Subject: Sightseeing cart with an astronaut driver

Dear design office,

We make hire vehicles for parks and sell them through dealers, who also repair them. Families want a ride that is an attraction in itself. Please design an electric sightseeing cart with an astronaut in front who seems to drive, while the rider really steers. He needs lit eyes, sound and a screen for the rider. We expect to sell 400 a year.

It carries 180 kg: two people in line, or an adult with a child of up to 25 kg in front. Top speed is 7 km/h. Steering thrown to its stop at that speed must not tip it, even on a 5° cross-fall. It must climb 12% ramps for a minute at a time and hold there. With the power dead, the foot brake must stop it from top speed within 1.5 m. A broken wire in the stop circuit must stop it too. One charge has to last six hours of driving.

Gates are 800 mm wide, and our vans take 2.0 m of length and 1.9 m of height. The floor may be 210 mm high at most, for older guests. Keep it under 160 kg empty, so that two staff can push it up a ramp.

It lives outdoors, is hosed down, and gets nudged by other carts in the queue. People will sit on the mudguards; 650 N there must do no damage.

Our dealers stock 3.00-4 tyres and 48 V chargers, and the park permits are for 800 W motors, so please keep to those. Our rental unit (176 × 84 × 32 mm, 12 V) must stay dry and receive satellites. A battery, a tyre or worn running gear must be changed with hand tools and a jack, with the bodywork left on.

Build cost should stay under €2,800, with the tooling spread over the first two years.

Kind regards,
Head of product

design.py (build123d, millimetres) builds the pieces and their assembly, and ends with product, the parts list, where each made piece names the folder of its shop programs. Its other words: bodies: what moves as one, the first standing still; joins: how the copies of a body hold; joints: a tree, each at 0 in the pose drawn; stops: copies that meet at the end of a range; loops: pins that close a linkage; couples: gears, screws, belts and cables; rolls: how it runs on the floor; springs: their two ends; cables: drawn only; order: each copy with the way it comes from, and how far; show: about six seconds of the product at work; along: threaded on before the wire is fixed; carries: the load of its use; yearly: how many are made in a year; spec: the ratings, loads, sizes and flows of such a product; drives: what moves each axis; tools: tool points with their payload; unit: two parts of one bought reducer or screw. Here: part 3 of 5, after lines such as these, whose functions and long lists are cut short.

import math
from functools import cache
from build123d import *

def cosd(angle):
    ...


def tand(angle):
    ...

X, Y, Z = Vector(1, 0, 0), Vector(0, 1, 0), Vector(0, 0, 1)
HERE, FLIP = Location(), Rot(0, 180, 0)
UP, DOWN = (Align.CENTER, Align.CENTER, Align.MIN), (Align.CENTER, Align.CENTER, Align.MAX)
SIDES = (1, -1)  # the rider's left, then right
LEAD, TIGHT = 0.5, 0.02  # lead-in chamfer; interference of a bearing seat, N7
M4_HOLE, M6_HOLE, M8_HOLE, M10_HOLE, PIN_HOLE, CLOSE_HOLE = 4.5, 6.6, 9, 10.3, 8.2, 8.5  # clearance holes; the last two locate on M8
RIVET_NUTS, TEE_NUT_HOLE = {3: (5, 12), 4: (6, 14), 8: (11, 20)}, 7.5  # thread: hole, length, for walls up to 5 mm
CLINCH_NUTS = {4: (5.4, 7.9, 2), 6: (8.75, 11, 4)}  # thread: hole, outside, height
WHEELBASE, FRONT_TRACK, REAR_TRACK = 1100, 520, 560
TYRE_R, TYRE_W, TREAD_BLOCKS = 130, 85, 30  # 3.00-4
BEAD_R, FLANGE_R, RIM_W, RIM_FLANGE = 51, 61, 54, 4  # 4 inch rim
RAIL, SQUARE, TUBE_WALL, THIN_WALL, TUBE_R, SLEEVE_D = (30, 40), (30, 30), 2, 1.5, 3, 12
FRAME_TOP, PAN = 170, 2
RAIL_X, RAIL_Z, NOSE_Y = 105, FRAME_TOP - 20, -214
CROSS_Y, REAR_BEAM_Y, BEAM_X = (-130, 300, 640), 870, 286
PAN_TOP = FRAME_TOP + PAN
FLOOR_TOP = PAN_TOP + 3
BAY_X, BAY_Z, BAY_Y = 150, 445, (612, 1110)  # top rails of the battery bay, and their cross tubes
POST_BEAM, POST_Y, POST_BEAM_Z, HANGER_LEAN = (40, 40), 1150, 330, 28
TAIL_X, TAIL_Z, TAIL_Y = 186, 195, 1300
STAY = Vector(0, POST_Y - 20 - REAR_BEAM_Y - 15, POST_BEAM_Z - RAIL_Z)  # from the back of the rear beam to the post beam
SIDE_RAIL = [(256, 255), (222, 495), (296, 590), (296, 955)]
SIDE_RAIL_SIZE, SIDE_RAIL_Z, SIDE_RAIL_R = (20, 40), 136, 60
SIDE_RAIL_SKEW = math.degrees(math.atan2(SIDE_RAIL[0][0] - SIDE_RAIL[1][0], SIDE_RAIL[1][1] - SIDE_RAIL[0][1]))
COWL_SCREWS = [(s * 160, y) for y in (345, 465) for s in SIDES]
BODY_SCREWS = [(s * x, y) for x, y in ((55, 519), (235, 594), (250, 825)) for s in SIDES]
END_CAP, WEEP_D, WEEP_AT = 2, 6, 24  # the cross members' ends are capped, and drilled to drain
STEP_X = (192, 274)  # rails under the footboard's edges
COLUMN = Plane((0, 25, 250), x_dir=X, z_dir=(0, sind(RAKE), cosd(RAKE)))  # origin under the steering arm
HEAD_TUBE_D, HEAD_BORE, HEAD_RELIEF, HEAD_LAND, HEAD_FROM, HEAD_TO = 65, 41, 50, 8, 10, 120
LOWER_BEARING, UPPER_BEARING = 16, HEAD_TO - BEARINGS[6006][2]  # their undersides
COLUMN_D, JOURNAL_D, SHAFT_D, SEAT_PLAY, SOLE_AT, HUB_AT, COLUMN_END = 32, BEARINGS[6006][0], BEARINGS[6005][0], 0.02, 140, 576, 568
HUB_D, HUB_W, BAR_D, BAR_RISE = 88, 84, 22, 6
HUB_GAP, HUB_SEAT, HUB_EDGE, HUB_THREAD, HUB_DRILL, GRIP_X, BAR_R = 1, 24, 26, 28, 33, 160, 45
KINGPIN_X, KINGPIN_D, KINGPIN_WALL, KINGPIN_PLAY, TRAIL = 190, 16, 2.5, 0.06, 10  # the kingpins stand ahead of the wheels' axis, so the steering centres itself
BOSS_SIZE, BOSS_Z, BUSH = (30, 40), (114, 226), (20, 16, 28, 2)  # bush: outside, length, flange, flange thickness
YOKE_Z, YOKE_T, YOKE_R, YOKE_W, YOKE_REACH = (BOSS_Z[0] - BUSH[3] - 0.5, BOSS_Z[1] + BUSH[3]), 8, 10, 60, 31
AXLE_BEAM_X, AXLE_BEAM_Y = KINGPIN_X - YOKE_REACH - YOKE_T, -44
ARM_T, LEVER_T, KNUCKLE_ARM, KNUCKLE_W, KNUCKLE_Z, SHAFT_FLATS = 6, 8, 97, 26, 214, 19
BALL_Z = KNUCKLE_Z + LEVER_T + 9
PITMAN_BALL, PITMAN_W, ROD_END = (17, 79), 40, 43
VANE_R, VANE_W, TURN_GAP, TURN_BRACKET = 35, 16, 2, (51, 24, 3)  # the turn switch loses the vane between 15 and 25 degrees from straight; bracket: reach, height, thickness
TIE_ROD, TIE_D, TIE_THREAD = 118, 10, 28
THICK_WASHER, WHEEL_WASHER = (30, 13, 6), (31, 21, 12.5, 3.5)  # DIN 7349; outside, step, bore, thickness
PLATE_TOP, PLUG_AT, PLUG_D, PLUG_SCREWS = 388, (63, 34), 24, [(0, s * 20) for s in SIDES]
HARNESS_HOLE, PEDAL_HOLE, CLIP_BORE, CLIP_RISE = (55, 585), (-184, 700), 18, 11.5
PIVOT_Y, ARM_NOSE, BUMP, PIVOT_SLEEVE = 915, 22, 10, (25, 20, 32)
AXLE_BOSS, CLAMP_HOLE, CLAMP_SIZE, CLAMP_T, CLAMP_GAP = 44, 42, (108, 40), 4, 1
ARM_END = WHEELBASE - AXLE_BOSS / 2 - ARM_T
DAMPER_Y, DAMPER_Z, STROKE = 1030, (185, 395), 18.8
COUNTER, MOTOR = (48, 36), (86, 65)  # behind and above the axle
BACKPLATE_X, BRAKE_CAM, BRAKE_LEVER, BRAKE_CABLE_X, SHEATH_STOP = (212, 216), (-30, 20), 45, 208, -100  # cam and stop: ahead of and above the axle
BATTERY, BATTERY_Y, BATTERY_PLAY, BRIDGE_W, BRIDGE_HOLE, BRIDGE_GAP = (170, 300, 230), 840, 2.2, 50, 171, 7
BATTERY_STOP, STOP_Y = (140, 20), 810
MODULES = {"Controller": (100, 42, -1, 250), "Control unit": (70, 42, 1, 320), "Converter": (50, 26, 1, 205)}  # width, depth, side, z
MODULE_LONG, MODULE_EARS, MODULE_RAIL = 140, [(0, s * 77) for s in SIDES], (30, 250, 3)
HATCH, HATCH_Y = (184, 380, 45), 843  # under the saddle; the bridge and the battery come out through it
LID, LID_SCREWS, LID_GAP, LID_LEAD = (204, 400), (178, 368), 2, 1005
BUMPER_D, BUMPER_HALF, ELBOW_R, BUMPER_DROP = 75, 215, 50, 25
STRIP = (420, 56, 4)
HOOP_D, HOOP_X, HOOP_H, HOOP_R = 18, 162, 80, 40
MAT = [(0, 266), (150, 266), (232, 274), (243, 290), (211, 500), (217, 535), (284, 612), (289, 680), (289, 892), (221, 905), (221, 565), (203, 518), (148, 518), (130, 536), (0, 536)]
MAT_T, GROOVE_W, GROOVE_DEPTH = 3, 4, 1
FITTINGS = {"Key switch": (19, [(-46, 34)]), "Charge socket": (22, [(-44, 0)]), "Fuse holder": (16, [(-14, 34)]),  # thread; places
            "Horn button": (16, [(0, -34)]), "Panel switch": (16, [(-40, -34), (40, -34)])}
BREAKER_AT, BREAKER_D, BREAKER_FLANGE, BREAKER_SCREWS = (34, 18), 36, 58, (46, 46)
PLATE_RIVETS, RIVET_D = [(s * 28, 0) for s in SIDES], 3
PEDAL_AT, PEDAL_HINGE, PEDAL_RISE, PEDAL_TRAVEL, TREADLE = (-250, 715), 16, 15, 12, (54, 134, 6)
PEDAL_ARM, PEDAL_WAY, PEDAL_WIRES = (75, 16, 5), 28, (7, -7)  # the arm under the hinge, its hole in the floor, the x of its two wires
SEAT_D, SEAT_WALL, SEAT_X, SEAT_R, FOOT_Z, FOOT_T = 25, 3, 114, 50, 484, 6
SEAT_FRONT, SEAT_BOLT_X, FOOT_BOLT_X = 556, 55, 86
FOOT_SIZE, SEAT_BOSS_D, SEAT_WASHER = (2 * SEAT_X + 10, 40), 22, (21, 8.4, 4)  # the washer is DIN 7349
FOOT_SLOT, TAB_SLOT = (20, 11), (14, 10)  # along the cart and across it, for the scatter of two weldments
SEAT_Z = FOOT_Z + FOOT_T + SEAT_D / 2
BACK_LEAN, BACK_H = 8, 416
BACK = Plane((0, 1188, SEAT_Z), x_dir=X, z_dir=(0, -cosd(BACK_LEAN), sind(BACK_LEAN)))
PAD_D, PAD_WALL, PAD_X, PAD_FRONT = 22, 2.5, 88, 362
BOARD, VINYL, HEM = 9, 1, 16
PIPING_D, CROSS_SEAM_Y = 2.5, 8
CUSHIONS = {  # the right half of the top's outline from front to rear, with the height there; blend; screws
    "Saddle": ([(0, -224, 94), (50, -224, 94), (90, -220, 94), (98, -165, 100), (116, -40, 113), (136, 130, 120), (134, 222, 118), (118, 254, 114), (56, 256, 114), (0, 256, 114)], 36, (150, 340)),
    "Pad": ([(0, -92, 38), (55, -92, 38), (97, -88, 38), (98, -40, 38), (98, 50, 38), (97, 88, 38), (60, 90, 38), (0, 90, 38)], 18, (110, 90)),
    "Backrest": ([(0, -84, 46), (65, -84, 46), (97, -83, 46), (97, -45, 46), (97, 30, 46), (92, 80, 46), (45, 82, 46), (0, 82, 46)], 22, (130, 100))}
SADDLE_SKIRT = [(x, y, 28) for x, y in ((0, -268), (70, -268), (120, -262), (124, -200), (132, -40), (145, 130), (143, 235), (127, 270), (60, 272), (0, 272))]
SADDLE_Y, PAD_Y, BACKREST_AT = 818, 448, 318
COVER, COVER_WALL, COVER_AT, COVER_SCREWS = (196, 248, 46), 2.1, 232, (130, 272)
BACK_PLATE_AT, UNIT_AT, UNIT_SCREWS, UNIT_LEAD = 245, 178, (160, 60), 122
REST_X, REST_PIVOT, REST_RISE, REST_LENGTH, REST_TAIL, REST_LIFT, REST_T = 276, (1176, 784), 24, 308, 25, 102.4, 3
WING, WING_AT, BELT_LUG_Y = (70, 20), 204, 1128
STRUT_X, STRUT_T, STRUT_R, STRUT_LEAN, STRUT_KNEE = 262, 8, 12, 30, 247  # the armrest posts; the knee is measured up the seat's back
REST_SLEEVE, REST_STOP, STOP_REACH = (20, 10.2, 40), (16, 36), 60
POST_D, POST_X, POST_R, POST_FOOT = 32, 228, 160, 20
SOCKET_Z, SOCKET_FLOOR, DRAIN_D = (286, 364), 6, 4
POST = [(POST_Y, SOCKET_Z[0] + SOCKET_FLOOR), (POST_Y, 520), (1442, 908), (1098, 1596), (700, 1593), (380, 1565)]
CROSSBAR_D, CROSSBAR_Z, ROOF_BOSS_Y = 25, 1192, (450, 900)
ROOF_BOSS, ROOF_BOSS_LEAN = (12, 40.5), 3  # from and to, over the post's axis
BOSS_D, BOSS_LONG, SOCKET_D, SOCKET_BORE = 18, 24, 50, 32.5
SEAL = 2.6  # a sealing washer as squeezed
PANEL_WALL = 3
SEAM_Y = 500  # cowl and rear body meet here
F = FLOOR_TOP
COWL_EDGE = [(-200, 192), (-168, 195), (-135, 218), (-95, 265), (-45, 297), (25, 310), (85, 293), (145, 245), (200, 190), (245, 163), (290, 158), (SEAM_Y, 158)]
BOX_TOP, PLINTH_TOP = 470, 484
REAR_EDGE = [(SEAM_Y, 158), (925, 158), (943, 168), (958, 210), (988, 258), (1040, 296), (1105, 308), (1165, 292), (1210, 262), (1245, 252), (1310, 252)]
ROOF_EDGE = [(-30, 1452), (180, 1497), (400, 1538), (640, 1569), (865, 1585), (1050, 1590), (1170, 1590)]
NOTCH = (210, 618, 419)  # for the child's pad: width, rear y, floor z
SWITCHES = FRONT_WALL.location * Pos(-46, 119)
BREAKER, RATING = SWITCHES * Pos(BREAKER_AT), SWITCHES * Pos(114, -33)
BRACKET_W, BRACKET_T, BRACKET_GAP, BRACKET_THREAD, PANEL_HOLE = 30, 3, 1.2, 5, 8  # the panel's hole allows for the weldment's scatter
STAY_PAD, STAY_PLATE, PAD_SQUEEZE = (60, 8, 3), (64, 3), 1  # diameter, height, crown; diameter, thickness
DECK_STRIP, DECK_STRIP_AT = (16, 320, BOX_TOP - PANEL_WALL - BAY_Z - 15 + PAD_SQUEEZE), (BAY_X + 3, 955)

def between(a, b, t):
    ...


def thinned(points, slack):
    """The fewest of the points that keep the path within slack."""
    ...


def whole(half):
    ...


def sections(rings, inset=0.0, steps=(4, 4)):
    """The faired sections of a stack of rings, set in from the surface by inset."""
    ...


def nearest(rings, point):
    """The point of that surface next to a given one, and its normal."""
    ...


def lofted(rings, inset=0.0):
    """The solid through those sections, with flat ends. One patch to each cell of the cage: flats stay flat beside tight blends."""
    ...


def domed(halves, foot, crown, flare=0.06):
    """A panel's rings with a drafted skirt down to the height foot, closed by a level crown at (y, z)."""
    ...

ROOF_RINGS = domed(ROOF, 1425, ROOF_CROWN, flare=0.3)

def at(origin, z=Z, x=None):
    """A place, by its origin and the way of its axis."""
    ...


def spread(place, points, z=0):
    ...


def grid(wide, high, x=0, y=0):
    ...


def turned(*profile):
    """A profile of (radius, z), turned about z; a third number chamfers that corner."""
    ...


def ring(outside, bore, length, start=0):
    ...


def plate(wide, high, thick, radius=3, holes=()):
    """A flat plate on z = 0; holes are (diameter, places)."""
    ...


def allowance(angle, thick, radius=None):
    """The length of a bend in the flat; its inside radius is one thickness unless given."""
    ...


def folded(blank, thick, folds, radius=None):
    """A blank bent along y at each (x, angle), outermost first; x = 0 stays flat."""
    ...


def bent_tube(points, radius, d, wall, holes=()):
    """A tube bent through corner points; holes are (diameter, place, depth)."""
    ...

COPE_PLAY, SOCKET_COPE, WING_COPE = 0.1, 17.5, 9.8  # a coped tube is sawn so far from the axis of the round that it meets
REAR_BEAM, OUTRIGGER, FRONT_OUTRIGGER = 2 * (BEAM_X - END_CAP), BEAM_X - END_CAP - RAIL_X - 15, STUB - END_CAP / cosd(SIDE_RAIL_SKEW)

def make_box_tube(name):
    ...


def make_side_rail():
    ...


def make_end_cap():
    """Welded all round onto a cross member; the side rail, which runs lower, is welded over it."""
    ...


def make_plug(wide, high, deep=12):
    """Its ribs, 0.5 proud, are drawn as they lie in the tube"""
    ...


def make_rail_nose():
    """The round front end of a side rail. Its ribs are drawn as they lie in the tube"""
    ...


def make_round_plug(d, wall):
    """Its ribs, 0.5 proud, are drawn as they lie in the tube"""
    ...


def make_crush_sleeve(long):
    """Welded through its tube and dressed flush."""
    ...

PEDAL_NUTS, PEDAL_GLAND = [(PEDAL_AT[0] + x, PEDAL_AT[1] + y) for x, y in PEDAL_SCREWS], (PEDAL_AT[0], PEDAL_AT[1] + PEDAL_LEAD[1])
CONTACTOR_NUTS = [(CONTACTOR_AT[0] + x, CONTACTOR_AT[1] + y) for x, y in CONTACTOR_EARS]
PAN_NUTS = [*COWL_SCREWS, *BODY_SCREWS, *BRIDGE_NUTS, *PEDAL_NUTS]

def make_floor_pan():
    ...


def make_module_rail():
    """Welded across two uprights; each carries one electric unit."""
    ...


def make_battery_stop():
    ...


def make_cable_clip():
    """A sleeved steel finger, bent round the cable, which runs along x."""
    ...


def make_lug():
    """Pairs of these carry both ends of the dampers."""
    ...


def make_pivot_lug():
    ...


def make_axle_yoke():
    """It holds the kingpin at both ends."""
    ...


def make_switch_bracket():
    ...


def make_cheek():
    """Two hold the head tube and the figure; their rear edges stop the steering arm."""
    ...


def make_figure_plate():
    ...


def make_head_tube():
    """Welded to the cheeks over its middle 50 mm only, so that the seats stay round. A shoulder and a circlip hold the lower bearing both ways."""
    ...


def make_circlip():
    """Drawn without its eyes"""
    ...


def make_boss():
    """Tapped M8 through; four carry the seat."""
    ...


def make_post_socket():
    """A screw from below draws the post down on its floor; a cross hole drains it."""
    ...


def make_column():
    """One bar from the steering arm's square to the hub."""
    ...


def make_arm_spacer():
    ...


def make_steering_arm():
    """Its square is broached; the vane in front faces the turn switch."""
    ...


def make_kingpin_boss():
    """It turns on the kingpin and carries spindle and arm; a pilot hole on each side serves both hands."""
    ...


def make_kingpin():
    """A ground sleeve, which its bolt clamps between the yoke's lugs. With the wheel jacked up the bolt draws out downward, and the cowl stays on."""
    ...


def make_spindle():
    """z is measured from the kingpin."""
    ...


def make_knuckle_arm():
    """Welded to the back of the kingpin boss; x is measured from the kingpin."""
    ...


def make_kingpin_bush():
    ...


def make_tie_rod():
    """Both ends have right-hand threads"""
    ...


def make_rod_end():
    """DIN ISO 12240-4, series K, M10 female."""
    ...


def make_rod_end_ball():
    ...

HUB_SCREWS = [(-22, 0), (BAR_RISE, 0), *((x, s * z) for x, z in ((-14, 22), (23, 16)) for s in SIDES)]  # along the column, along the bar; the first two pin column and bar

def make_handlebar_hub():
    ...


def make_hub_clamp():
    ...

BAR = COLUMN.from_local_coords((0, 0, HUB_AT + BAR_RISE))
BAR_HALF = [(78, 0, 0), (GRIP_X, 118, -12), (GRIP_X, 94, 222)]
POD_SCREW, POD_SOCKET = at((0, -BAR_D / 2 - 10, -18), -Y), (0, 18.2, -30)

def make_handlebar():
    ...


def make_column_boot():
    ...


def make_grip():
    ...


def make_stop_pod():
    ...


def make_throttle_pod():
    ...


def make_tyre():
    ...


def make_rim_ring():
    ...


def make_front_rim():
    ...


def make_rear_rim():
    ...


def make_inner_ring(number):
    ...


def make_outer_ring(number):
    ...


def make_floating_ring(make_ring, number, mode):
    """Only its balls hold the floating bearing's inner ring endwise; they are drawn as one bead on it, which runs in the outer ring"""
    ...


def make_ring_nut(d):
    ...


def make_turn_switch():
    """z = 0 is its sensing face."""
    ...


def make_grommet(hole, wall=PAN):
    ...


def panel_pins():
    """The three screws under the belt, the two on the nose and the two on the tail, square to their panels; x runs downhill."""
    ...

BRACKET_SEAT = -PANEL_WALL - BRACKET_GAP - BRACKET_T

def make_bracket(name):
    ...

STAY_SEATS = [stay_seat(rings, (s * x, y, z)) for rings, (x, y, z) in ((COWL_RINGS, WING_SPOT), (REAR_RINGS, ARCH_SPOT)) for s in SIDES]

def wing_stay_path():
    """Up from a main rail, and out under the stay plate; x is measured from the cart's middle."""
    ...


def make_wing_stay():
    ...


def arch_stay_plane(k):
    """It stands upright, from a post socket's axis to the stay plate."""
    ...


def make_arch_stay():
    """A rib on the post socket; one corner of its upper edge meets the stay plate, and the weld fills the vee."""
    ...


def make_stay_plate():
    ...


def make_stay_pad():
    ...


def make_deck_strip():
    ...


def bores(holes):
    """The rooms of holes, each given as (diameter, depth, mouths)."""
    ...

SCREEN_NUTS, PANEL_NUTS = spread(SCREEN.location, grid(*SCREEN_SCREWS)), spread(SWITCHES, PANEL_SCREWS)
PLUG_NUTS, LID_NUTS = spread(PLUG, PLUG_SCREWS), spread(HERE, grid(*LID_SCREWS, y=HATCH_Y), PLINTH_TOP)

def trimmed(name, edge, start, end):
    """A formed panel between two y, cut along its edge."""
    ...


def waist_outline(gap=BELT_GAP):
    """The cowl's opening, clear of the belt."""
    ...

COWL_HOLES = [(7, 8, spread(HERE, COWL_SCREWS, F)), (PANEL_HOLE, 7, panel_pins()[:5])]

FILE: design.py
def make_cowl():
    with BuildPart() as opening:
        extrude(waist_outline().moved(Pos(0, 0, PLATE_TOP)), 150, dir=Z)
    with BuildPart() as cowl:
        add(trimmed("cowl", COWL_EDGE, COWL_EDGE[0][0] + 1, SEAM_Y - 0.5), clean=False)
        add([opening.part, *bores(COWL_HOLES)], mode=Mode.SUBTRACT, clean=False)
    return cowl.part


SEAT_BOLTS = [(s * FOOT_BOLT_X, BAY_Y[1]) for s in SIDES]
BODY_HOLES = [
    (7, 8, spread(HERE, BODY_SCREWS + PEDAL_NUTS, F)), (SEAT_BOSS_D + 8, 32, spread(HERE, SEAT_BOLTS, PLINTH_TOP)), (POST_D + 6, 90, [Pos(s * POST_X, POST_Y, BAY_Z) for s in SIDES]),
    (*RIVET_NUTS[4], PANEL_NUTS + LID_NUTS), *((d + 10, 16, spread(SWITCHES, places)) for d, places in FITTINGS.values()), (BREAKER_D + 2, 16, [BREAKER]),
    (RIVET_D, 6, spread(RATING, PLATE_RIVETS)), (14, 9, [Pos(*PEDAL_GLAND, F)]), (PEDAL_WAY, 12, [Pos(*PEDAL_AT, F)]), (PANEL_HOLE, 7, panel_pins()[5:])]


def make_rear_body():
    wide, rear, floor = NOTCH
    with BuildPart() as notch:
        with BuildSketch(Plane((0, rear - 50, floor))):
            RectangleRounded(wide, 100, 10)
        with BuildSketch(Plane((0, HATCH_Y, floor))):
            RectangleRounded(*HATCH)
        extrude(amount=120)
    with BuildPart() as body:
        add(trimmed("rear", REAR_EDGE, SEAM_Y + 0.5, REAR_EDGE[-1][0] - 1), clean=False)
        add([*notch.solids(), *bores(BODY_HOLES)], mode=Mode.SUBTRACT, clean=False)
    return body.part


def on_post(k, y=None, z=None):
    """The point of the roof post's k-th straight at that y or z."""
    (y0, z0), (y1, z1) = POST[k:k + 2]
    return between(POST[k], POST[k + 1], (y - y0) / (y1 - y0) if z is None else (z - z0) / (z1 - z0))


@cache
def roof_seats():
    """The tops of the bosses, which stand on the posts, aimed square at the roof."""
    seats = []
    for k, y in zip((4, 3), ROOF_BOSS_Y):
        for centre in (Vector(s * POST_X, *on_post(k, y=y)) for s in SIDES):
            normal, way = nearest(ROOF_RINGS, centre)[1], Vector(0, *POST[k + 1]) - Vector(0, *POST[k])
            seats.append(at(centre + normal * ROOF_BOSS[1], normal, way.cross(normal) * way.dot(normal)))
    return seats


ROOF_HOLES = [(M8_HOLE, 9, [seat * Pos(0, 0, SEAL + PANEL_WALL) for seat in roof_seats()])]


def make_roof():
    with BuildPart() as roof:
        add(trimmed("roof", ROOF_EDGE, ROOF_EDGE[0][0] + 1, ROOF_EDGE[-1][0] - 1), clean=False)
        add(bores(ROOF_HOLES), mode=Mode.SUBTRACT, clean=False)
    return roof.part


MAT_RIBS = [((-x, y), (x, y)) for x, y in ((215, 300), (215, 320), (140, 345), (205, 370), (200, 392), (198, 414), (195, 436), (140, 465), (190, 495))] + \
           [((s * 229, 292), (s * 201, 498)) for s in SIDES] + \
           [((s * 254, y - 8), (s * x, y + 6)) for y in (622, 650, 766, 794, 850, 876) for x in (232, 276) for s in SIDES] + \
           [((254, y - 8), (x, y + 6)) for y in (679, 708, 737) for x in (232, 276)]  # ribs and border of the floor; chevrons on the steps, but for the pedal's place


def make_mat():
    """The floor screws hold it, so that it comes off with them."""
    with BuildPart() as mat:
        with BuildSketch() as blank:
            Polygon(*whole(MAT), align=None)
            fillet([v for v in blank.vertices() if abs(v.X) > 1], 10)
            with Locations(*COWL_SCREWS, *BODY_SCREWS, *PEDAL_NUTS):
                Circle(3.5, mode=Mode.SUBTRACT)
            with Locations(PEDAL_GLAND):
                Circle(6, mode=Mode.SUBTRACT)
            with Locations(PEDAL_AT):
                Circle(PEDAL_WAY / 2, mode=Mode.SUBTRACT)
        extrude(amount=MAT_T)
        with BuildSketch(Plane.XY.offset(MAT_T)):
            for a, b in MAT_RIBS:
                with Locations(between(a, b, 0.5)):
                    SlotCenterToCenter(math.dist(a, b), GROOVE_W, rotation=math.degrees(math.atan2(b[1] - a[1], b[0] - a[0])))
        extrude(amount=-GROOVE_DEPTH, mode=Mode.SUBTRACT)
    return mat.part


# ---- Bumpers and hoop
def make_bumper_tube():
    return ring(BUMPER_D, BUMPER_D - 2 * THIN_WALL, 2 * BUMPER_HALF, -BUMPER_HALF)


def make_bumper_elbow():
    with BuildPart() as elbow:
        with BuildSketch(Plane.YZ):
            Circle(BUMPER_D / 2)
            Circle(BUMPER_D / 2 - THIN_WALL, mode=Mode.SUBTRACT)
        revolve(axis=Axis((0, ELBOW_R, 0), Z), revolution_arc=90)
    return elbow.part


def make_bumper_cap():
    return ring(BUMPER_D, 3, THIN_WALL)  # vented for welding


def make_bumper_strip():
    wide, deep, thick = STRIP
    with BuildPart() as strip:
        with BuildSketch():
            with Locations((0, 20 - deep / 2)):
                RectangleRounded(wide, deep, 4)
            with Locations(*((s * x, 0) for x in (HOOP_X, TAIL_X) for s in SIDES)):
                Circle(M8_HOLE / 2, mode=Mode.SUBTRACT)
            Circle(M6_HOLE / 2, mode=Mode.SUBTRACT)
        extrude(amount=thick)
    return strip.part


HOOP = [(HOOP_X, 0, 0), (HOOP_X, 0, HOOP_H), (-HOOP_X, 0, HOOP_H), (-HOOP_X, 0, 0)]


def make_hoop():
    return bent_tube(HOOP, HOOP_R, HOOP_D, TUBE_WALL)


def make_lamp_tab():
    return plate(24, 22, 2, 4, [(M6_HOLE, [(0, 1)])])


# ---- Seat
SEAT_SIDE = [(1, SEAT_FRONT, SEAT_Z), (SEAT_X, SEAT_FRONT, SEAT_Z), *(tuple(BACK.from_local_coords((SEAT_X, up, 0))) for up in (0, BACK_H))]
SEAT_HOOP = [*SEAT_SIDE, *((-x, y, z) for x, y, z in SEAT_SIDE[::-1])]
TAB_Y = BAY_Y[0] - 15 - BOSS_LONG
PAD_HOOP = [(x, y, FOOT_Z - PAD_D / 2) for x, y in ((PAD_X, BAY_Y[0]), (PAD_X, PAD_FRONT), (-PAD_X, PAD_FRONT), (-PAD_X, BAY_Y[0]))]


def make_seat_hoop():
    return bent_tube(SEAT_HOOP, SEAT_R, SEAT_D, SEAT_WALL)


def make_pad_hoop():
    return bent_tube(PAD_HOOP, SEAT_R, PAD_D, PAD_WALL)


def make_front_foot():
    return plate(*FOOT_SIZE, FOOT_T, 8)


def make_seat_foot():
    with BuildPart() as foot:
        add(make_front_foot())
        with BuildSketch():
            with Locations(*((s * FOOT_BOLT_X, 0) for s in SIDES)):
                SlotOverall(*FOOT_SLOT, rotation=90)
        extrude(amount=FOOT_T, mode=Mode.SUBTRACT)
    return foot.part


def make_seat_tab():
    """Hangs from the front foot into the body's notch; its origin lies between the screws."""
    with BuildPart() as tab:
        with BuildSketch() as blank:
            with Locations((0, -16)):
                Rectangle(2 * SEAT_BOLT_X + 32, FOOT_Z - BAY_Z + 16, align=(Align.CENTER, Align.MIN))
            fillet(blank.vertices().group_by(Axis.Y)[0], 12)
            with Locations(*((s * SEAT_BOLT_X, 0) for s in SIDES)):
                SlotOverall(*TAB_SLOT, mode=Mode.SUBTRACT)
        extrude(amount=FOOT_T)
    return tab.part


def make_belt_lug():
    """It stands on the seat hoop behind the saddle, leaning back."""
    with BuildPart() as lug:
        with BuildSketch():
            SlotCenterPoint((0, 0), (18, 18), 18)
            split(bisect_by=Plane.XZ, keep=Keep.BOTTOM)
            with Locations((18, 18)):
                Circle(CLOSE_HOLE / 2, mode=Mode.SUBTRACT)
        extrude(amount=4)
    return lug.part


def make_saddle_pan():
    return plate(2 * SEAT_X + 6, 510, PAN, 12, [(M6_HOLE, grid(*CUSHIONS["Saddle"][2])), (110, [(0, -90), (0, 90)])])


def make_pad_pan():
    return plate(2 * PAD_X + 4, 174, PAN, 50, [(M6_HOLE, grid(*CUSHIONS["Pad"][2]))])


def make_back_plate():
    holes = [(M6_HOLE, grid(*CUSHIONS["Backrest"][2], y=BACKREST_AT - BACK_PLATE_AT)), (M4_HOLE, grid(*UNIT_SCREWS, y=UNIT_AT - BACK_PLATE_AT)),
             (CLINCH_NUTS[6][0], grid(*COVER_SCREWS, y=COVER_AT - BACK_PLATE_AT)[:2]), (14, [(0, UNIT_LEAD - BACK_PLATE_AT)])]
    return plate(2 * SEAT_X + 6, 2 * (BACK_H - BACK_PLATE_AT), PAN, 48, holes)


def cushion_rings(name, foot=-24):
    outline, blend, _ = CUSHIONS[name]
    top = max(p[2] for p in outline) + 2
    rings = [[(*p, blend) for p in outline], [(0.6 * x, 0.78 * y, min(z + 5, top)) for x, y, z in outline]]
    if name == "Saddle":
        return domed([SADDLE_SKIRT, *rings, [(0.3 * x, 110 + 0.25 * y, top) for x, y, _ in outline]], foot, (110, top), flare=0.05)
    return domed(rings, foot, (0, top), flare=0.05)


@cache
def cushion_form(name, inset):
    return lofted(cushion_rings(name), inset)


@cache
def board_outline(name, inset=0):
    """The edge of a cushion's board, or a line about so far inside it."""
    columns = zip(*sections(cushion_rings(name), VINYL + 0.1, (6, 8)))
    points = [next(between(tuple(a), tuple(b), (BOARD - a.Z) / (b.Z - a.Z))[:2] for a, b in zip(column, column[1:]) if b.Z > BOARD) for column in columns]
    wide, long = (max(sizes) for sizes in zip(*points))
    with BuildSketch() as outline:
        with BuildLine():
            Spline(*((x * (1 - inset / wide), y * (1 - inset / long)) for x, y in points), periodic=True)
        make_face()
    return outline.sketch


def make_cover(name):
    """Its hem is turned under the board, glued and stapled; the staples are left undrawn"""
    with BuildPart() as cover:
        add(cushion_form(name, 0))
        split(bisect_by=Plane.XY)
        extrude(board_outline(name, HEM), 2 * VINYL, dir=Z, mode=Mode.SUBTRACT, clean=False)
        add(cushion_form(name, VINYL).split(Plane.XY.offset(VINYL)), mode=Mode.SUBTRACT, clean=False)
    return cover.part


def make_piping(name, seam="top"):
    """A cord sewn into a cover's seam: round the top, across it, or down the left or right front corner."""
    lift, top = PIPING_D / 2 - 0.2, 12 if name == "Saddle" else 8
    rows = sections(cushion_rings(name), -lift, (6, 4))
    if seam == "top":
        rear = len(rows[top]) // 2
        points = [*rows[top][rear:], *rows[top][:rear], rows[top][rear] + X * 0.5]
    elif seam == "cross":
        half = [a + (b - a) * ((CROSS_SEAM_Y - a.Y) / (b.Y - a.Y)) for row in rows[top:] for a, b in zip(row, row[1:]) if a.Y < CROSS_SEAM_Y <= b.Y]
        half[0] += (half[1] - half[0]).normalized() * PIPING_D
        points = [*half, *(Vector(-p.X, p.Y, p.Z) for p in half[::-1])]
    else:
        points = [p for p in (row[12 if seam == "left" else -12] for row in rows[:top + 1]) if p.Z > 0]
        points[-1] += (points[-2] - points[-1]).normalized() * PIPING_D
    with BuildPart() as piping:
        with BuildLine() as path:
            FilletPolyline(*(corners := thinned(points, 0.15)), radius=8)
        with BuildSketch(Plane(corners[0], z_dir=corners[1] - corners[0])):
            Circle(PIPING_D / 2)
        sweep(path=path.wire())
    return piping.part


def make_foam(name):
    with BuildPart() as foam:
        add(cushion_form(name, VINYL))
        split(bisect_by=Plane.XY.offset(BOARD))
    return foam.part


def make_board(name):
    """Varnished, and rebated below for the cover's hem."""
    with BuildPart() as board:
        extrude(board_outline(name).moved(Pos(0, 0, VINYL)), BOARD - VINYL, dir=Z)
        extrude(board_outline(name, HEM + 1), VINYL, dir=Z)
        with Locations(*grid(*CUSHIONS[name][2])):
            Hole(TEE_NUT_HOLE / 2)
    return board.part


def cover_form(inset):
    """The box behind the backrest on its brim; z = 0 is the brim's underside."""
    wide, high, deep = COVER
    with BuildPart() as form:
        with BuildSketch(Plane.XY.offset(-5)):
            RectangleRounded(wide - 2 * inset, high - 2 * inset, 30 - inset)
        extrude(amount=deep + 5 - inset, taper=4)
        fillet(form.edges().group_by(Axis.Z)[-1], 10 - inset)
        with Locations((0, 0, brim := COVER_WALL - inset)):
            Box(wide + 70, high + 70, 12, align=DOWN)
        fillet([e for e in form.edges().filter_by_position(Axis.Z, brim - 0.1, brim + 0.1) if abs(e.center().X) < wide / 2 + 5 and abs(e.center().Y) < high / 2 + 5], 2 + inset)
    return form.part


COVER_BRIM = (2 * SEAT_X + 6, COVER[1] + 44, 44)


def make_back_cover():
    with BuildPart() as cover:
        add(cover_form(0))
        add(cover_form(COVER_WALL), mode=Mode.SUBTRACT)
        with BuildSketch():
            RectangleRounded(*COVER_BRIM)
            with Locations(*grid(*COVER_SCREWS)):
                Circle(M6_HOLE / 2, mode=Mode.SUBTRACT)
        extrude(amount=60, mode=Mode.INTERSECT)
    return cover.part


REST_AT = BACK.to_local_coords(Vector(0, *REST_PIVOT))  # y up the seat's back, z ahead of it
STOP_RISE = REST_RISE - REST_STOP[0] / 2


def post_blank(side):
    """x runs down the seat's back from the pivot. The foot caps the wing; the rear edge stops the raised armrest.
    Its head reaches forward under the armrest to carry the stop pin"""
    bend, setback = allowance(STRUT_LEAN, STRUT_T, STRUT_R), STRUT_R * tand(STRUT_LEAN / 2)
    start = REST_AT.Y - STRUT_KNEE - setback
    end = start + bend
    foot = end - setback + (STRUT_KNEE - WING_AT + WING[0] / 2) / cosd(STRUT_LEAN) + 5
    front, rear = (REST_AT.Z + s * (WING[1] / 2 + 5) for s in (-1, 1))
    stop, nose, chin = (tuple(Vector(-up, -ahead).rotate(Axis.Z, BACK_LEAN))[:2] for ahead, up in ((STOP_REACH, STOP_RISE), (STOP_REACH + 16, STOP_RISE), (STOP_REACH + 16, 0)))
    outline = [nose, chin, (start - 1, -36), (end + 1, -36), (foot, front), (foot, rear), (end + 2, rear), (end + 2, 22), (-18, 22)]
    with BuildSketch() as blank:
        Polygon(*((x, side * y) for x, y in outline[::side]), align=None)
        fillet(blank.vertices().sort_by(Axis.X)[0], 18)
        fillet([v for v in blank.vertices() if v.X > foot - 1 or side * v.Y > rear - 1 or side * v.Y < -STOP_REACH], 5)
        with Locations((stop[0], side * stop[1])):
            Circle(REST_STOP[0] / 2, mode=Mode.SUBTRACT)
    return blank.sketch, STRUT_T, [(start + bend / 2, -STRUT_LEAN)], STRUT_R


def wing_vent(side):
    """The tapped hole that vents the wing for welding; a screw shuts it."""
    return Pos(REST_AT.Y - STRUT_KNEE, side * REST_AT.Z) * Rot(0, STRUT_LEAN, 0) * Pos(76, 0, STRUT_T)


def make_armrest_post(side):
    with BuildPart() as post:
        add(folded(*post_blank(side)))
        Hole(REST_SLEEVE[0] / 2)
        with Locations(wing_vent(side)):
            Hole(3, 2 * STRUT_T)
    return post.part


def make_armrest_sleeve():
    return ring(*REST_SLEEVE)


def make_armrest_stop():
    with BuildPart() as stop:
        Cylinder(REST_STOP[0] / 2, REST_STOP[1])
    return stop.part


def armrest_blank():
    """y runs forward from the pivot; the flanges fold down."""
    flat, bend = 22 - REST_T, allowance(90, REST_T)
    fold, top = flat + bend / 2, flat + bend - REST_T
    with BuildSketch() as blank:
        Polygon(*whole([(0, -REST_TAIL), (top + 40, -REST_TAIL), (top + 40, 30), (top + 17, REST_LENGTH), (0, REST_LENGTH)]), align=None)
        fillet([v for v in blank.vertices() if abs(v.X) > 1], 6)
        with Locations(*((s * (top + REST_RISE), 0) for s in SIDES)):
            Circle(M10_HOLE / 2, mode=Mode.SUBTRACT)
    return blank.sketch, REST_T, [(fold, -90), (-fold, -90)]


def make_armrest():
    return folded(*armrest_blank())


def make_armrest_pad():
    """Self-skinning foam."""
    with BuildPart() as pad:
        with BuildSketch():
            with Locations((0, (REST_LENGTH - REST_TAIL) / 2 + 3)):
                RectangleRounded(56, REST_LENGTH + REST_TAIL + 8, 14)
        extrude(amount=26, taper=5)
        split(bisect_by=Plane((0, -REST_TAIL, 25), z_dir=(0, 0.025, 1)), keep=Keep.BOTTOM)
        fillet(pad.faces().sort_by(Axis.Z)[-1].edges(), 8)
    return pad.part


# ---- Roof frame
def make_roof_post():
    return bent_tube([(0, *p) for p in POST], POST_R, POST_D, TUBE_WALL)


def make_roof_boss():
    """Tapped M8 through and coped to the post, whose axis passes through its origin."""
    foot, top = ROOF_BOSS
    with BuildPart() as boss:
        add(turned((4, foot), (BOSS_D / 2, foot), (BOSS_D / 2, top, LEAD), (4, top)))
        with Locations(Rot(90 + ROOF_BOSS_LEAN, 0, 0)):
            Hole(POST_D / 2 + COPE_PLAY)
    return boss.part


def make_post_foot():
    """Tapped M10; welded into the post's end and dressed flush"""
    r = POST_D / 2 - TUBE_WALL - 0.1
    return turned((5, 0), (r, 0), (r, POST_FOOT, 1), (5, POST_FOOT))


CROSSBAR_HALF = POST_X - 11


def make_crossbar():
    """Coped to the posts, which run along its z."""
    with BuildPart() as bar:
        with Locations(at((0, 0, 0), X)):
            add(ring(CROSSBAR_D, CROSSBAR_D - 2 * TUBE_WALL, 2 * CROSSBAR_HALF, -CROSSBAR_HALF))
        with Locations(*((s * POST_X, 0) for s in SIDES)):
            Hole(POST_D / 2 + COPE_PLAY)
    return bar.part

# ---- Standard parts
HEX = {6: (10, 4, 5.2, 7), 8: (13, 5.3, 6.8, 9.2), 10: (16, 6.4, 8.4, 11.4), 12: (18, 7.5, 10.8, 14.4), 14: (21, 8.8, 12.8, 17)}  # flats, head, nut, locknut
BUTTON = {3: (5.7, 1.65, 2), 4: (7.6, 2.2, 2.5), 5: (9.5, 2.75, 3), 6: (10.5, 3.3, 4), 8: (14, 4.4, 5), 10: (17.5, 5.5, 6)}
WASHERS = {6: (12, 6.4, 1.6), 10: (20, 10.5, 2), 14: (28, 15, 2.5)}


@cache
def make_standard(name):
    kind, size = name.split()
    d, long = (*map(float, size.lstrip("M").split("x")), 0)[:2]
    if kind in ("ISO7089", "NYLON"):
        return ring(*WASHERS[d])
    with BuildPart() as part:
        if kind in ("ISO4017", "ISO7040", "ISO4035"):
            flats, head, nut, locknut = HEX[d]
            with BuildSketch():
                RegularPolygon(flats / 2, 6, major_radius=False)
            extrude(amount={"ISO4017": head, "ISO7040": nut, "ISO4035": d / 2}[kind])
            if kind == "ISO7040":
                add(turned((0, nut), (0.47 * flats, nut), (0.4 * flats, locknut), (0, locknut)))
        elif kind == "TAPPING":
            add(turned((0, 0), (0.95 * d, 0), (0.95 * d, 0.48 * d), (0.62 * d, 0.83 * d), (0, 0.83 * d)))
            with Locations(*(Pos(0, 0, 0.83 * d) * Rot(0, 0, a) for a in (0, 90))):
                Box(d, 0.2 * d, 0.8 * d, mode=Mode.SUBTRACT)
        elif kind == "ISO7380":
            head, high, key = BUTTON[d]
            crown = [(head / 2, 0.15 * high), (0.42 * head, 0.55 * high), (0.24 * head, high)]
            add(turned((0, 0), (head / 2, 0), *crown, (0, high)))
            with BuildSketch(Plane.XY.offset(high)):
                RegularPolygon(key / 2, 6, major_radius=False)
            extrude(amount=-0.6 * high, mode=Mode.SUBTRACT)
        if long:
            tip = [(0.1 * d, -long), (d / 2, 0.8 * d - long)] if kind == "TAPPING" else [(d / 2, -long, 0.6)]
            add(turned((0, -long), *tip, (d / 2, 0), (0, 0)))
        else:
            Hole(d / 2)
    return part.part


def make_thick_washer():
    return ring(*THICK_WASHER)


def make_seat_washer():
    return ring(*SEAT_WASHER)


def make_floor_washer():
    return ring(18, 6.4, 1.6)


def make_weld_nut():
    with BuildPart() as nut:
        with BuildSketch():
            RegularPolygon(7, 6, major_radius=False)
            Circle(4, mode=Mode.SUBTRACT)
        extrude(amount=6.5)
    return nut.part


def make_clinch_nut(thread):
    hole, outside, high = CLINCH_NUTS[thread]
    return turned((thread / 2, -0.9), (hole / 2, -0.9), (hole / 2, 0), (outside / 2, 0), (outside / 2, high), (thread / 2, high))


def make_rivet_nut(thread):
    """Drawn without its bulge behind the wall, the flush ones without their thin head"""
    d, long = RIVET_NUTS[thread]
    head = [(4, -2), (8, -2), (8, 0)] if thread == 8 else [(thread / 2, 0)]
    return turned(*head, (d / 2, 0), (d / 2, long, LEAD), (thread / 2, long))


def make_tee_nut():
    """Drawn without its four prongs"""
    return turned((3, 1), (TEE_NUT_HOLE / 2, 1), (TEE_NUT_HOLE / 2, BOARD), (9.5, BOARD), (9.5, BOARD + 1.2), (3, BOARD + 1.2))


def make_tube_insert():
    """Drawn without its knurl, 0.25 proud"""
    return turned((4, 0), (7, 0), (7, 16, LEAD), (4, 16))


def make_roof_washer():
    return ring(24, 8.4, 3)


def make_cup_washer():
    return turned((2.6, 0), (9, 0), (9, 3, 1.5), (6, 3), (5, 1), (2.6, 1))


def make_board_spacer():
    return ring(6, 3.2, 2)


# ---- Places
def placed(piece, *places):
    return [place * piece for place in places]


def both(x, y, z, way=Z, x_dir=None):
    """A place on the left and its twin on the right; X means outward."""
    return [at((s * x, y, z), Vector(s * way.X, way.Y, way.Z), x_dir or (Y if way.X else X)) for s in SIDES]


def along(places, *offsets):
    return [place * Pos(0, 0, offset) for place in places for offset in offsets]


def tie_end(ball, other, axis):
    way = (other - ball).normalized()
    return at(ball, axis - way * axis.dot(way), way)


STEM = COLUMN.location * Rot(0, 0, 90)
HUB = at(COLUMN.from_local_coords((0, 0, HUB_AT)), -X, COLUMN.z_dir)
GRIPS = [at(BAR + Vector(s * GRIP_X, *BAR_HALF[2][1:]), Vector(BAR_HALF[2]) - Vector(BAR_HALF[1]), X) for s in SIDES]
KINGPINS = both(KINGPIN_X, -TRAIL, 0)
TURN_AXIS = COLUMN.location * at((0, 0, LEVER_T / 2), -Y, X)
INNER_BALLS = [COLUMN.from_local_coords((s * PITMAN_BALL[0], PITMAN_BALL[1], LEVER_T + 9)) for s in SIDES]
OUTER_BALLS = [Vector(s * KINGPIN_X, KNUCKLE_ARM - TRAIL, BALL_Z) for s in SIDES]
BALLS = [*(at(p, COLUMN.z_dir, X) for p in INNER_BALLS), *(at(p, Z, X) for p in OUTER_BALLS)]
ROD_ENDS = [*(tie_end(a, b, COLUMN.z_dir) for a, b in zip(INNER_BALLS, OUTER_BALLS)), *(tie_end(a, b, Z) for a, b in zip(OUTER_BALLS, INNER_BALLS))]
TIE_LENGTH = (OUTER_BALLS[0] - INNER_BALLS[0]).length
FRONT_WHEELS, REAR_WHEELS = both(FRONT_TRACK / 2, 0, TYRE_R, X), both(REAR_TRACK / 2, WHEELBASE, TYRE_R, X)
AXLES = both(0, WHEELBASE, TYRE_R, X)
AXLE = AXLES[0]
DRIVE, LAYSHAFT = AXLE * Pos(*MOTOR), AXLE * Pos(*COUNTER)
PIVOTS = both(BAY_X, PIVOT_Y, TYRE_R, X)
CLAMPS = both(BAY_X, ARM_END, TYRE_R, Y, Z)
CLAMP_BOLTS = [place * Pos(s * CLAMP_HOLE, 0) for place in CLAMPS for s in SIDES]
DAMPER_EYES = [place for z, way in zip(DAMPER_Z, (X, -X)) for place in both(BAY_X, DAMPER_Y, z, way)]  # the upper bolts draw out inward, clear of the rear body
BUMPERS = [Pos(0, NOSE_Y, FRAME_TOP + 20), Pos(0, TAIL_Y, TAIL_Z + 15) * Rot(0, 0, 180)]
BUMPER_BOLTS = [place * Pos(s * TAIL_X, 0) for place in BUMPERS for s in SIDES]
BRIDGE_TOP = Pos(0, BATTERY_Y, PAN_TOP + BATTERY[2] + BRIDGE_GAP + PAN)
BATTERY_WALLS = [*both(BATTERY[0] / 2 + BATTERY_PLAY, STOP_Y, PAN_TOP + 10, X), *(at((0, BATTERY_Y + s * (BATTERY[1] / 2 + BATTERY_PLAY), PAN_TOP + 80), Y * s, Z) for s in SIDES)]
MOUNTS = {name: at((s * (BAY_X + 15), (CROSS_Y[2] + REAR_BEAM_Y) / 2, z), X * -s, Z) for name, (_, _, s, z) in MODULES.items()}
MODULE_NUTS = [nut for mount in MOUNTS.values() for nut in spread(mount, MODULE_EARS)]
PEDAL, HATCH_LID = Pos(*PEDAL_AT, FLOOR_TOP + MAT_T), Pos(0, HATCH_Y, PLINTH_TOP + LID_GAP)
CAM_AXIS, WIRE_Z = Vector(0, WHEELBASE + BRAKE_CAM[0], TYRE_R + BRAKE_CAM[1]), PEDAL.position.Z + PEDAL_HINGE - PEDAL_ARM[0]
FITTED = {name: spread(SWITCHES, places) for name, (_, places) in FITTINGS.items()}
STRUTS = both(STRUT_X, *REST_PIVOT, X, -BACK.y_dir)
SADDLE, PAD = Pos(0, SADDLE_Y, SEAT_Z + SEAT_D / 2 + PAN), Pos(0, PAD_Y, FOOT_Z + PAN)
BACK_FACE = BACK.location * Pos(0, 0, -SEAT_D / 2)
BACKREST, BEHIND = BACK_FACE * Pos(0, BACKREST_AT), BACK_FACE * FLIP * Pos(0, 0, PAN)
RESTS = both(REST_X, REST_PIVOT[0], REST_PIVOT[1] + REST_RISE, Z, -X)
REST_BOLTS = both(REST_X, *REST_PIVOT, X)
SIDE_RAILS = [Pos(0, 0, SIDE_RAIL_Z), Pos(0, 0, SIDE_RAIL_Z) * FLIP]
RAIL_ENDS = [rail * at(SIDE_RAIL[a], Vector(SIDE_RAIL[a]) - Vector(SIDE_RAIL[b]), Z) for a, b in ((0, 1), (3, 2)) for rail in SIDE_RAILS]
END_CAPS = [*(cap for y in (REAR_BEAM_Y, CROSS_Y[2]) for cap in both(BEAM_X - END_CAP, y, RAIL_Z, X)),
            *(end * Rot(0, SIDE_RAIL_SKEW, 0) for end in both(RAIL_X + 15 + FRONT_OUTRIGGER, CROSS_Y[1], RAIL_Z, X))]
WING_STAYS = [Pos(0, STAY_SEATS[0].offset(-SEAT_D / 2).origin.Y) * Rot(0, 0, turn) for turn in (0, 180)]
SEAT_SCREWS = [*both(SEAT_BOLT_X, TAB_Y - FOOT_T, BAY_Z, -Y), *spread(HERE, SEAT_BOLTS, FOOT_Z + FOOT_T)]
RIM_RINGS = along(FRONT_WHEELS + REAR_WHEELS, -RIM_W / 2 - RIM_FLANGE)
SOCKETS = both(POST_X, POST_Y, SOCKET_Z[0])
COVER_SEATS = spread(BEHIND, grid(*COVER_SCREWS, y=COVER_AT), COVER_WALL)
TEE_NUTS = [nut for name, place in zip(CUSHIONS, (SADDLE, PAD, BACKREST)) for nut in spread(place, grid(*CUSHIONS[name][2]))]
CLIPS = [  # what each is welded to, and where
    *(("Post beam-1", at((x, POST_Y - 20, POST_BEAM_Z), -Y, Z)) for x in (62, -62)), ("Tail tube-2", at((15 - TAIL_X, 1200, TAIL_Z), X, Y)),
    ("Floor pan-1", at((HARNESS_HOLE[0], 440, FRAME_TOP), -Z, Y)), ("Cross tube-2", at((HARNESS_HOLE[0], CROSS_Y[1], RAIL_Z - 20), -Z, Y)),
    ("Cheek-1", at((HEAD_TUBE_D / 2 + ARM_T, 60, 312), X, Y)),
    *((host, at((s * x, y, RAIL_Z - 20), -Z, Y)) for k, s in enumerate(SIDES, 1) for host, x, y in ((f"Outrigger-{k}", 140, CROSS_Y[2]), ("Rear beam-1", 195, REAR_BEAM_Y)))]

# Machine screws are threaded up to the head; those that have no locknut carry a nylon locking patch, DIN 267-28.
STANDARD = {
    "Pivot bolt": "ISO4017 M10x60", "Damper bolt": "ISO4017 M10x55", "Ball bolt": "ISO4017 M10x40", "Armrest bolt": "ISO7380 M10x65", "Clamp bolt": "ISO4017 M8x20", "Kingpin bolt": "ISO4017 M10x150",
    "Figure bolt": "ISO4017 M8x30", "Bumper bolt": "ISO7380 M8x45", "Hoop screw": "ISO7380 M8x40", "Seat screw": "ISO7380 M8x25", "Roof screw": "ISO7380 M8x25",
    "Post screw": "ISO4017 M10x25", "Hub screw": "ISO7380 M8x50", "Floor screw": "ISO7380 M6x16", "Unit screw": "ISO7380 M4x10", "Pod screw": "ISO4026 M4x10", "Cowl screw": "ISO7380 M5x12",
    "Cushion screw": "ISO7380 M6x12", "Cover screw": "ISO7380 M6x10", "Long cover screw": "ISO7380 M6x16", "Wing screw": "ISO7380 M6x10",
    "Rim screw": "ISO7380 M6x16", "Trim screw": "ISO7380 M4x20", "Visor screw": "TAPPING 3.5x13", "Board screw": "ISO7380 M3x16",
    "Column nut": "ISO7040 M12", "Rear wheel nut": "ISO7040 M14", "Front wheel nut": "ISO7040 M12", "Kingpin nut": "ISO7040 M10", "Pivot nut": "ISO7040 M10",
    "Damper nut": "ISO7040 M10", "Ball nut": "ISO7040 M10", "Armrest nut": "ISO7040 M10", "Bumper nut": "ISO7040 M8", "Tie rod nut": "ISO4035 M10",
    "Rear wheel washer": "ISO7089 M14", "Ball washer": "ISO7089 M10", "Cover washer": "ISO7089 M6", "Friction washer": "NYLON M10"}


def tubes(name, *places):
    return placed(make_box_tube(name), *places)


def standard(name, *places):
    return placed(make_standard(STANDARD[name]), *places)


def ring_nuts(*names):
    return [place * FLIP * make_ring_nut(FITTINGS[name][0]) for name in names for place in FITTED[name]]


if __name__ == "__main__":
    assembly = Compound(children=[
        *tubes("Main rail", *both(RAIL_X, NOSE_Y - 20, RAIL_Z, Y)),  # Main rail
        *tubes("Cross tube", *(at((15 - RAIL_X, y, RAIL_Z), X, Y) for y in CROSS_Y)),  # Cross tube
        *tubes("Rear beam", at((-REAR_BEAM / 2, REAR_BEAM_Y, RAIL_Z), X, Y)),  # Rear beam
        *tubes("Outrigger", *both(RAIL_X + 15, CROSS_Y[2], RAIL_Z, X)),  # Outrigger
        *tubes("Front outrigger", *both(RAIL_X + 15, CROSS_Y[1], RAIL_Z, X)),  # Front outrigger
        *tubes("Step rail", *both(STEP_X[0], CROSS_Y[1] + 15, RAIL_Z, Y)),  # Step rail
        *tubes("Rear step rail", *both(STEP_X[1], CROSS_Y[2] + 15, RAIL_Z, Y)),  # Rear step rail
        *tubes("Axle beam", at((-AXLE_BEAM_X, AXLE_BEAM_Y, FRAME_TOP + 20), X, Y)),  # Axle beam
        *tubes("Nose tube", at((-STRIP[0] / 2, NOSE_Y, FRAME_TOP + 10), X, Y)),  # Nose tube
        *tubes("Upright", *both(BAY_X, CROSS_Y[2], PAN_TOP), *both(BAY_X, REAR_BEAM_Y, PAN_TOP)),  # Upright
        *tubes("Top rail", *both(BAY_X, BAY_Y[0] - 15, BAY_Z, Y)),  # Top rail
        *tubes("Brace", *(at((15 - BAY_X, y, z), X, Y) for y, z in ((BAY_Y[0], BAY_Z), (BAY_Y[1], BAY_Z), (PIVOT_Y + 65, TYRE_R)))),  # Brace
        *tubes("Hanger", *both(BAY_X, BAY_Y[1] - 2.5, BAY_Z - 15, (-Z).rotate(Axis.X, HANGER_LEAN), Y.rotate(Axis.X, HANGER_LEAN))),  # Hanger
        *tubes("Rear stay", *both(RAIL_X, REAR_BEAM_Y + 15, RAIL_Z, STAY, X.cross(STAY))),  # Rear stay
        *tubes("Tail hanger", *both(TAIL_X, POST_Y, TAIL_Z + 15)),  # Tail hanger
        *tubes("Post beam", at((SOCKET_COPE - POST_X, POST_Y, POST_BEAM_Z), X, Z)),  # Post beam
        *tubes("Tail tube", *both(TAIL_X, POST_Y - 15, TAIL_Z, Y)),  # Tail tube
        *placed(make_side_rail(), *SIDE_RAILS),  # Side rail
        *placed(make_end_cap(), *END_CAPS),  # End cap
        *placed(make_rail_nose(), *RAIL_ENDS[:2]),  # Rail nose
        *placed(make_plug(*SIDE_RAIL_SIZE[::-1]), *RAIL_ENDS[2:], *both(STRIP[0] / 2, NOSE_Y, FRAME_TOP + 10, X)),  # Rail plug
        *placed(make_plug(*RAIL), *both(RAIL_X, NOSE_Y - 20, RAIL_Z, -Y)),  # Frame plug
        *placed(make_plug(*SQUARE), *both(TAIL_X, TAIL_Y + 20, TAIL_Z, Y), *both(TAIL_X, POST_Y - 15, TAIL_Z, -Y), *both(BAY_X, BAY_Y[1] + 15, BAY_Z, Y), *both(BAY_X, BAY_Y[0] - 15, BAY_Z, -Y)),  # Tail plug
        Pos(0, 0, FRAME_TOP) * make_floor_pan(),  # Floor pan-1
        *placed(make_clinch_nut(6), *(at((x, y, FRAME_TOP), -Z) for x, y in PAN_NUTS), *spread(BACK_FACE, grid(*COVER_SCREWS, y=COVER_AT)[:2])),  # Clinch nut
        Pos(*HARNESS_HOLE, FRAME_TOP) * make_grommet(32),  # Grommet-1
        *placed(make_grommet(14), BACK_FACE * Pos(0, UNIT_LEAD) * FLIP, Pos(*PEDAL_HOLE, FRAME_TOP)),  # Small grommet
        *placed(make_cable_clip(), *(place for _, place in CLIPS)),  # Cable clip
        *placed(make_battery_stop(), *BATTERY_WALLS[:2]),  # Battery stop
        *placed(make_module_rail(), *along(MOUNTS.values(), -MODULE_RAIL[2])),  # Module rail
        *placed(make_clinch_nut(4), *(nut * FLIP for nut in along(MODULE_NUTS, -MODULE_RAIL[2]) + spread(HERE, CONTACTOR_NUTS, FRAME_TOP))),  # Module nut
        *placed(make_lug(), *(at((s * (BAY_X + t * 15), DAMPER_Y, z), X * s * t, Z * up) for z, up in zip(DAMPER_Z, (-1, 1)) for t in SIDES for s in SIDES)),  # Damper lug
        *placed(make_pivot_lug(), *along(PIVOTS, 18), *along(PIVOTS, -22)),  # Pivot lug
        *placed(make_axle_yoke(), *(at((s * AXLE_BEAM_X, AXLE_BEAM_Y, sum(YOKE_Z) / 2), X * s, Z * s) for s in SIDES)),  # Axle yoke
        *placed(make_cheek(), at((HEAD_TUBE_D / 2, 0, 0), X, Y), at((-HEAD_TUBE_D / 2 - ARM_T, 0, 0), X, Y)),  # Cheek
        TURN_AXIS * Pos(0, 0, TURN_BRACKET[0]) * make_switch_bracket(),  # Switch bracket-1
        TURN_AXIS * Pos(0, 0, VANE_R + TURN_GAP) * make_turn_switch(),  # Turn switch-1
        *placed(make_ring_nut(12), *along([TURN_AXIS], TURN_BRACKET[0] - 4, TURN_BRACKET[0] + TURN_BRACKET[2])),  # Turn switch nut
        Pos(0, 0, PLATE_TOP - 4) * make_figure_plate(),  # Figure plate-1
        *placed(make_bracket("Front bracket"), *along(panel_pins()[:1], BRACKET_SEAT)),  # Front bracket
        *placed(make_bracket("Side bracket"), *along(panel_pins()[1:3], BRACKET_SEAT)),  # Side bracket
        *placed(make_bracket("Nose bracket"), *along(panel_pins()[3:5], BRACKET_SEAT)),  # Nose bracket
        *placed(make_bracket("Tail bracket"), *along(panel_pins()[5:], BRACKET_SEAT)),  # Tail bracket
        *placed(make_wing_stay(), *WING_STAYS),  # Wing stay
        *placed(make_round_plug(SEAT_D, SEAT_WALL), *(stay * at(wing_stay_path()[-1], STAY_SEATS[0].x_dir) for stay in WING_STAYS)),  # Stay plug
        *placed(make_arch_stay(), *(arch_stay_plane(k).offset(-ARM_T / 2).location for k in (0, 1))),  # Arch stay
        *placed(make_stay_plate(), *(seat.location for seat in STAY_SEATS)),  # Stay plate
        *placed(make_stay_pad(), *(seat.offset(STAY_PLATE[1]).location for seat in STAY_SEATS)),  # Stay pad
        *placed(make_deck_strip(), *both(*DECK_STRIP_AT, BAY_Z + 15)),  # Deck strip
        *placed(make_crush_sleeve(20), *both(HOOP_X, NOSE_Y, FRAME_TOP), *both(TAIL_X, NOSE_Y, FRAME_TOP)),  # Nose sleeve
        *placed(make_crush_sleeve(30), *both(TAIL_X, TAIL_Y, TAIL_Z - 15)),  # Tail sleeve
        STEM * Pos(0, 0, HEAD_FROM) * make_head_tube(),  # Head tube-1
        *placed(make_boss(), *both(SEAT_BOLT_X, BAY_Y[0] - 15, BAY_Z, -Y), *spread(HERE, SEAT_BOLTS, BAY_Z + 15)),  # Boss
        *placed(make_post_socket(), *SOCKETS),  # Post socket
        COLUMN.location * make_column(),  # Column-1
        STEM * Pos(0, 0, LOWER_BEARING) * make_inner_ring(6005),  # Column bearing inner-1
        STEM * Pos(0, 0, LOWER_BEARING) * make_outer_ring(6005),  # Column bearing outer-1
        STEM * Pos(0, 0, LOWER_BEARING) * FLIP * make_circlip(),  # Circlip-1
        STEM * Pos(0, 0, UPPER_BEARING) * make_floating_ring(make_inner_ring, 6006, Mode.ADD),  # Head bearing inner-1
        STEM * Pos(0, 0, UPPER_BEARING) * make_floating_ring(make_outer_ring, 6006, Mode.SUBTRACT),  # Head bearing outer-1
        STEM * Pos(0, 0, LEVER_T) * make_arm_spacer(),  # Arm spacer-1
        STEM * make_steering_arm(),  # Steering arm-1
        STEM * FLIP * make_thick_washer(),  # Column washer-1
        *standard("Column nut", STEM * FLIP * Pos(0, 0, THICK_WASHER[2])),  # Column nut
        *placed(make_kingpin_boss(), *along(KINGPINS, BOSS_Z[0])),  # Kingpin boss
        *placed(make_kingpin_bush(), *along(KINGPINS, BOSS_Z[1]), *(foot * FLIP for foot in along(KINGPINS, BOSS_Z[0]))),  # Kingpin bush
        *placed(make_kingpin(), *along(KINGPINS, YOKE_Z[0])),  # Kingpin
        *placed(make_spindle(), *both(KINGPIN_X, 0, TYRE_R, X)),  # Spindle
        *placed(make_knuckle_arm(), *both(KINGPIN_X, -TRAIL, KNUCKLE_Z, Z, Y)),  # Knuckle arm
        *standard("Kingpin bolt", *(foot * FLIP for foot in along(KINGPINS, YOKE_Z[0] - YOKE_T))),  # Kingpin bolt
        *standard("Kingpin nut", *along(KINGPINS, YOKE_Z[1] + YOKE_T)),  # Kingpin nut
        *placed(make_tie_rod(), *(end * at(X * (TIE_LENGTH - TIE_ROD) / 2, X) for end in ROD_ENDS[:2])),  # Tie rod
        *placed(make_rod_end(), *ROD_ENDS),  # Rod end
        *placed(make_rod_end_ball(), *BALLS),  # Rod end ball
        *standard("Tie rod nut", *(end * at(X * ROD_END, X) for end in ROD_ENDS)),  # Tie rod nut
        *standard("Ball washer", *along(BALLS, -9)),  # Ball washer
        *standard("Ball bolt", *along(BALLS, 7)),  # Ball bolt
        *standard("Ball nut", *(ball * FLIP * Pos(0, 0, 9 + LEVER_T) for ball in BALLS)),  # Ball nut
        HUB * make_handlebar_hub(),  # Handlebar hub-1
        HUB * make_hub_clamp(),  # Hub clamp-1
        Pos(BAR) * make_handlebar(),  # Handlebar-1
        *standard("Hub screw", *(HUB * at((x, HUB_SEAT, z), Y) for x, z in HUB_SCREWS)),  # Hub screw
        *placed(make_grip(), *GRIPS),  # Grip
        GRIPS[0] * make_stop_pod(),  # Stop button-1
        GRIPS[1] * make_throttle_pod(),  # Throttle-1
        *standard("Pod screw", *(grip * POD_SCREW for grip in GRIPS)),  # Pod screw
        COLUMN.location * Pos(0, 0, HUB_AT - HUB_D / 2 - 2) * make_column_boot(),  # Column boot-1
        *placed(make_tyre(), *FRONT_WHEELS, *REAR_WHEELS),  # Tyre
        *placed(make_front_rim(), *FRONT_WHEELS),  # Front rim
        *placed(make_rear_rim(), *REAR_WHEELS),  # Rear rim
        *placed(make_rim_ring(), *RIM_RINGS),  # Rim ring
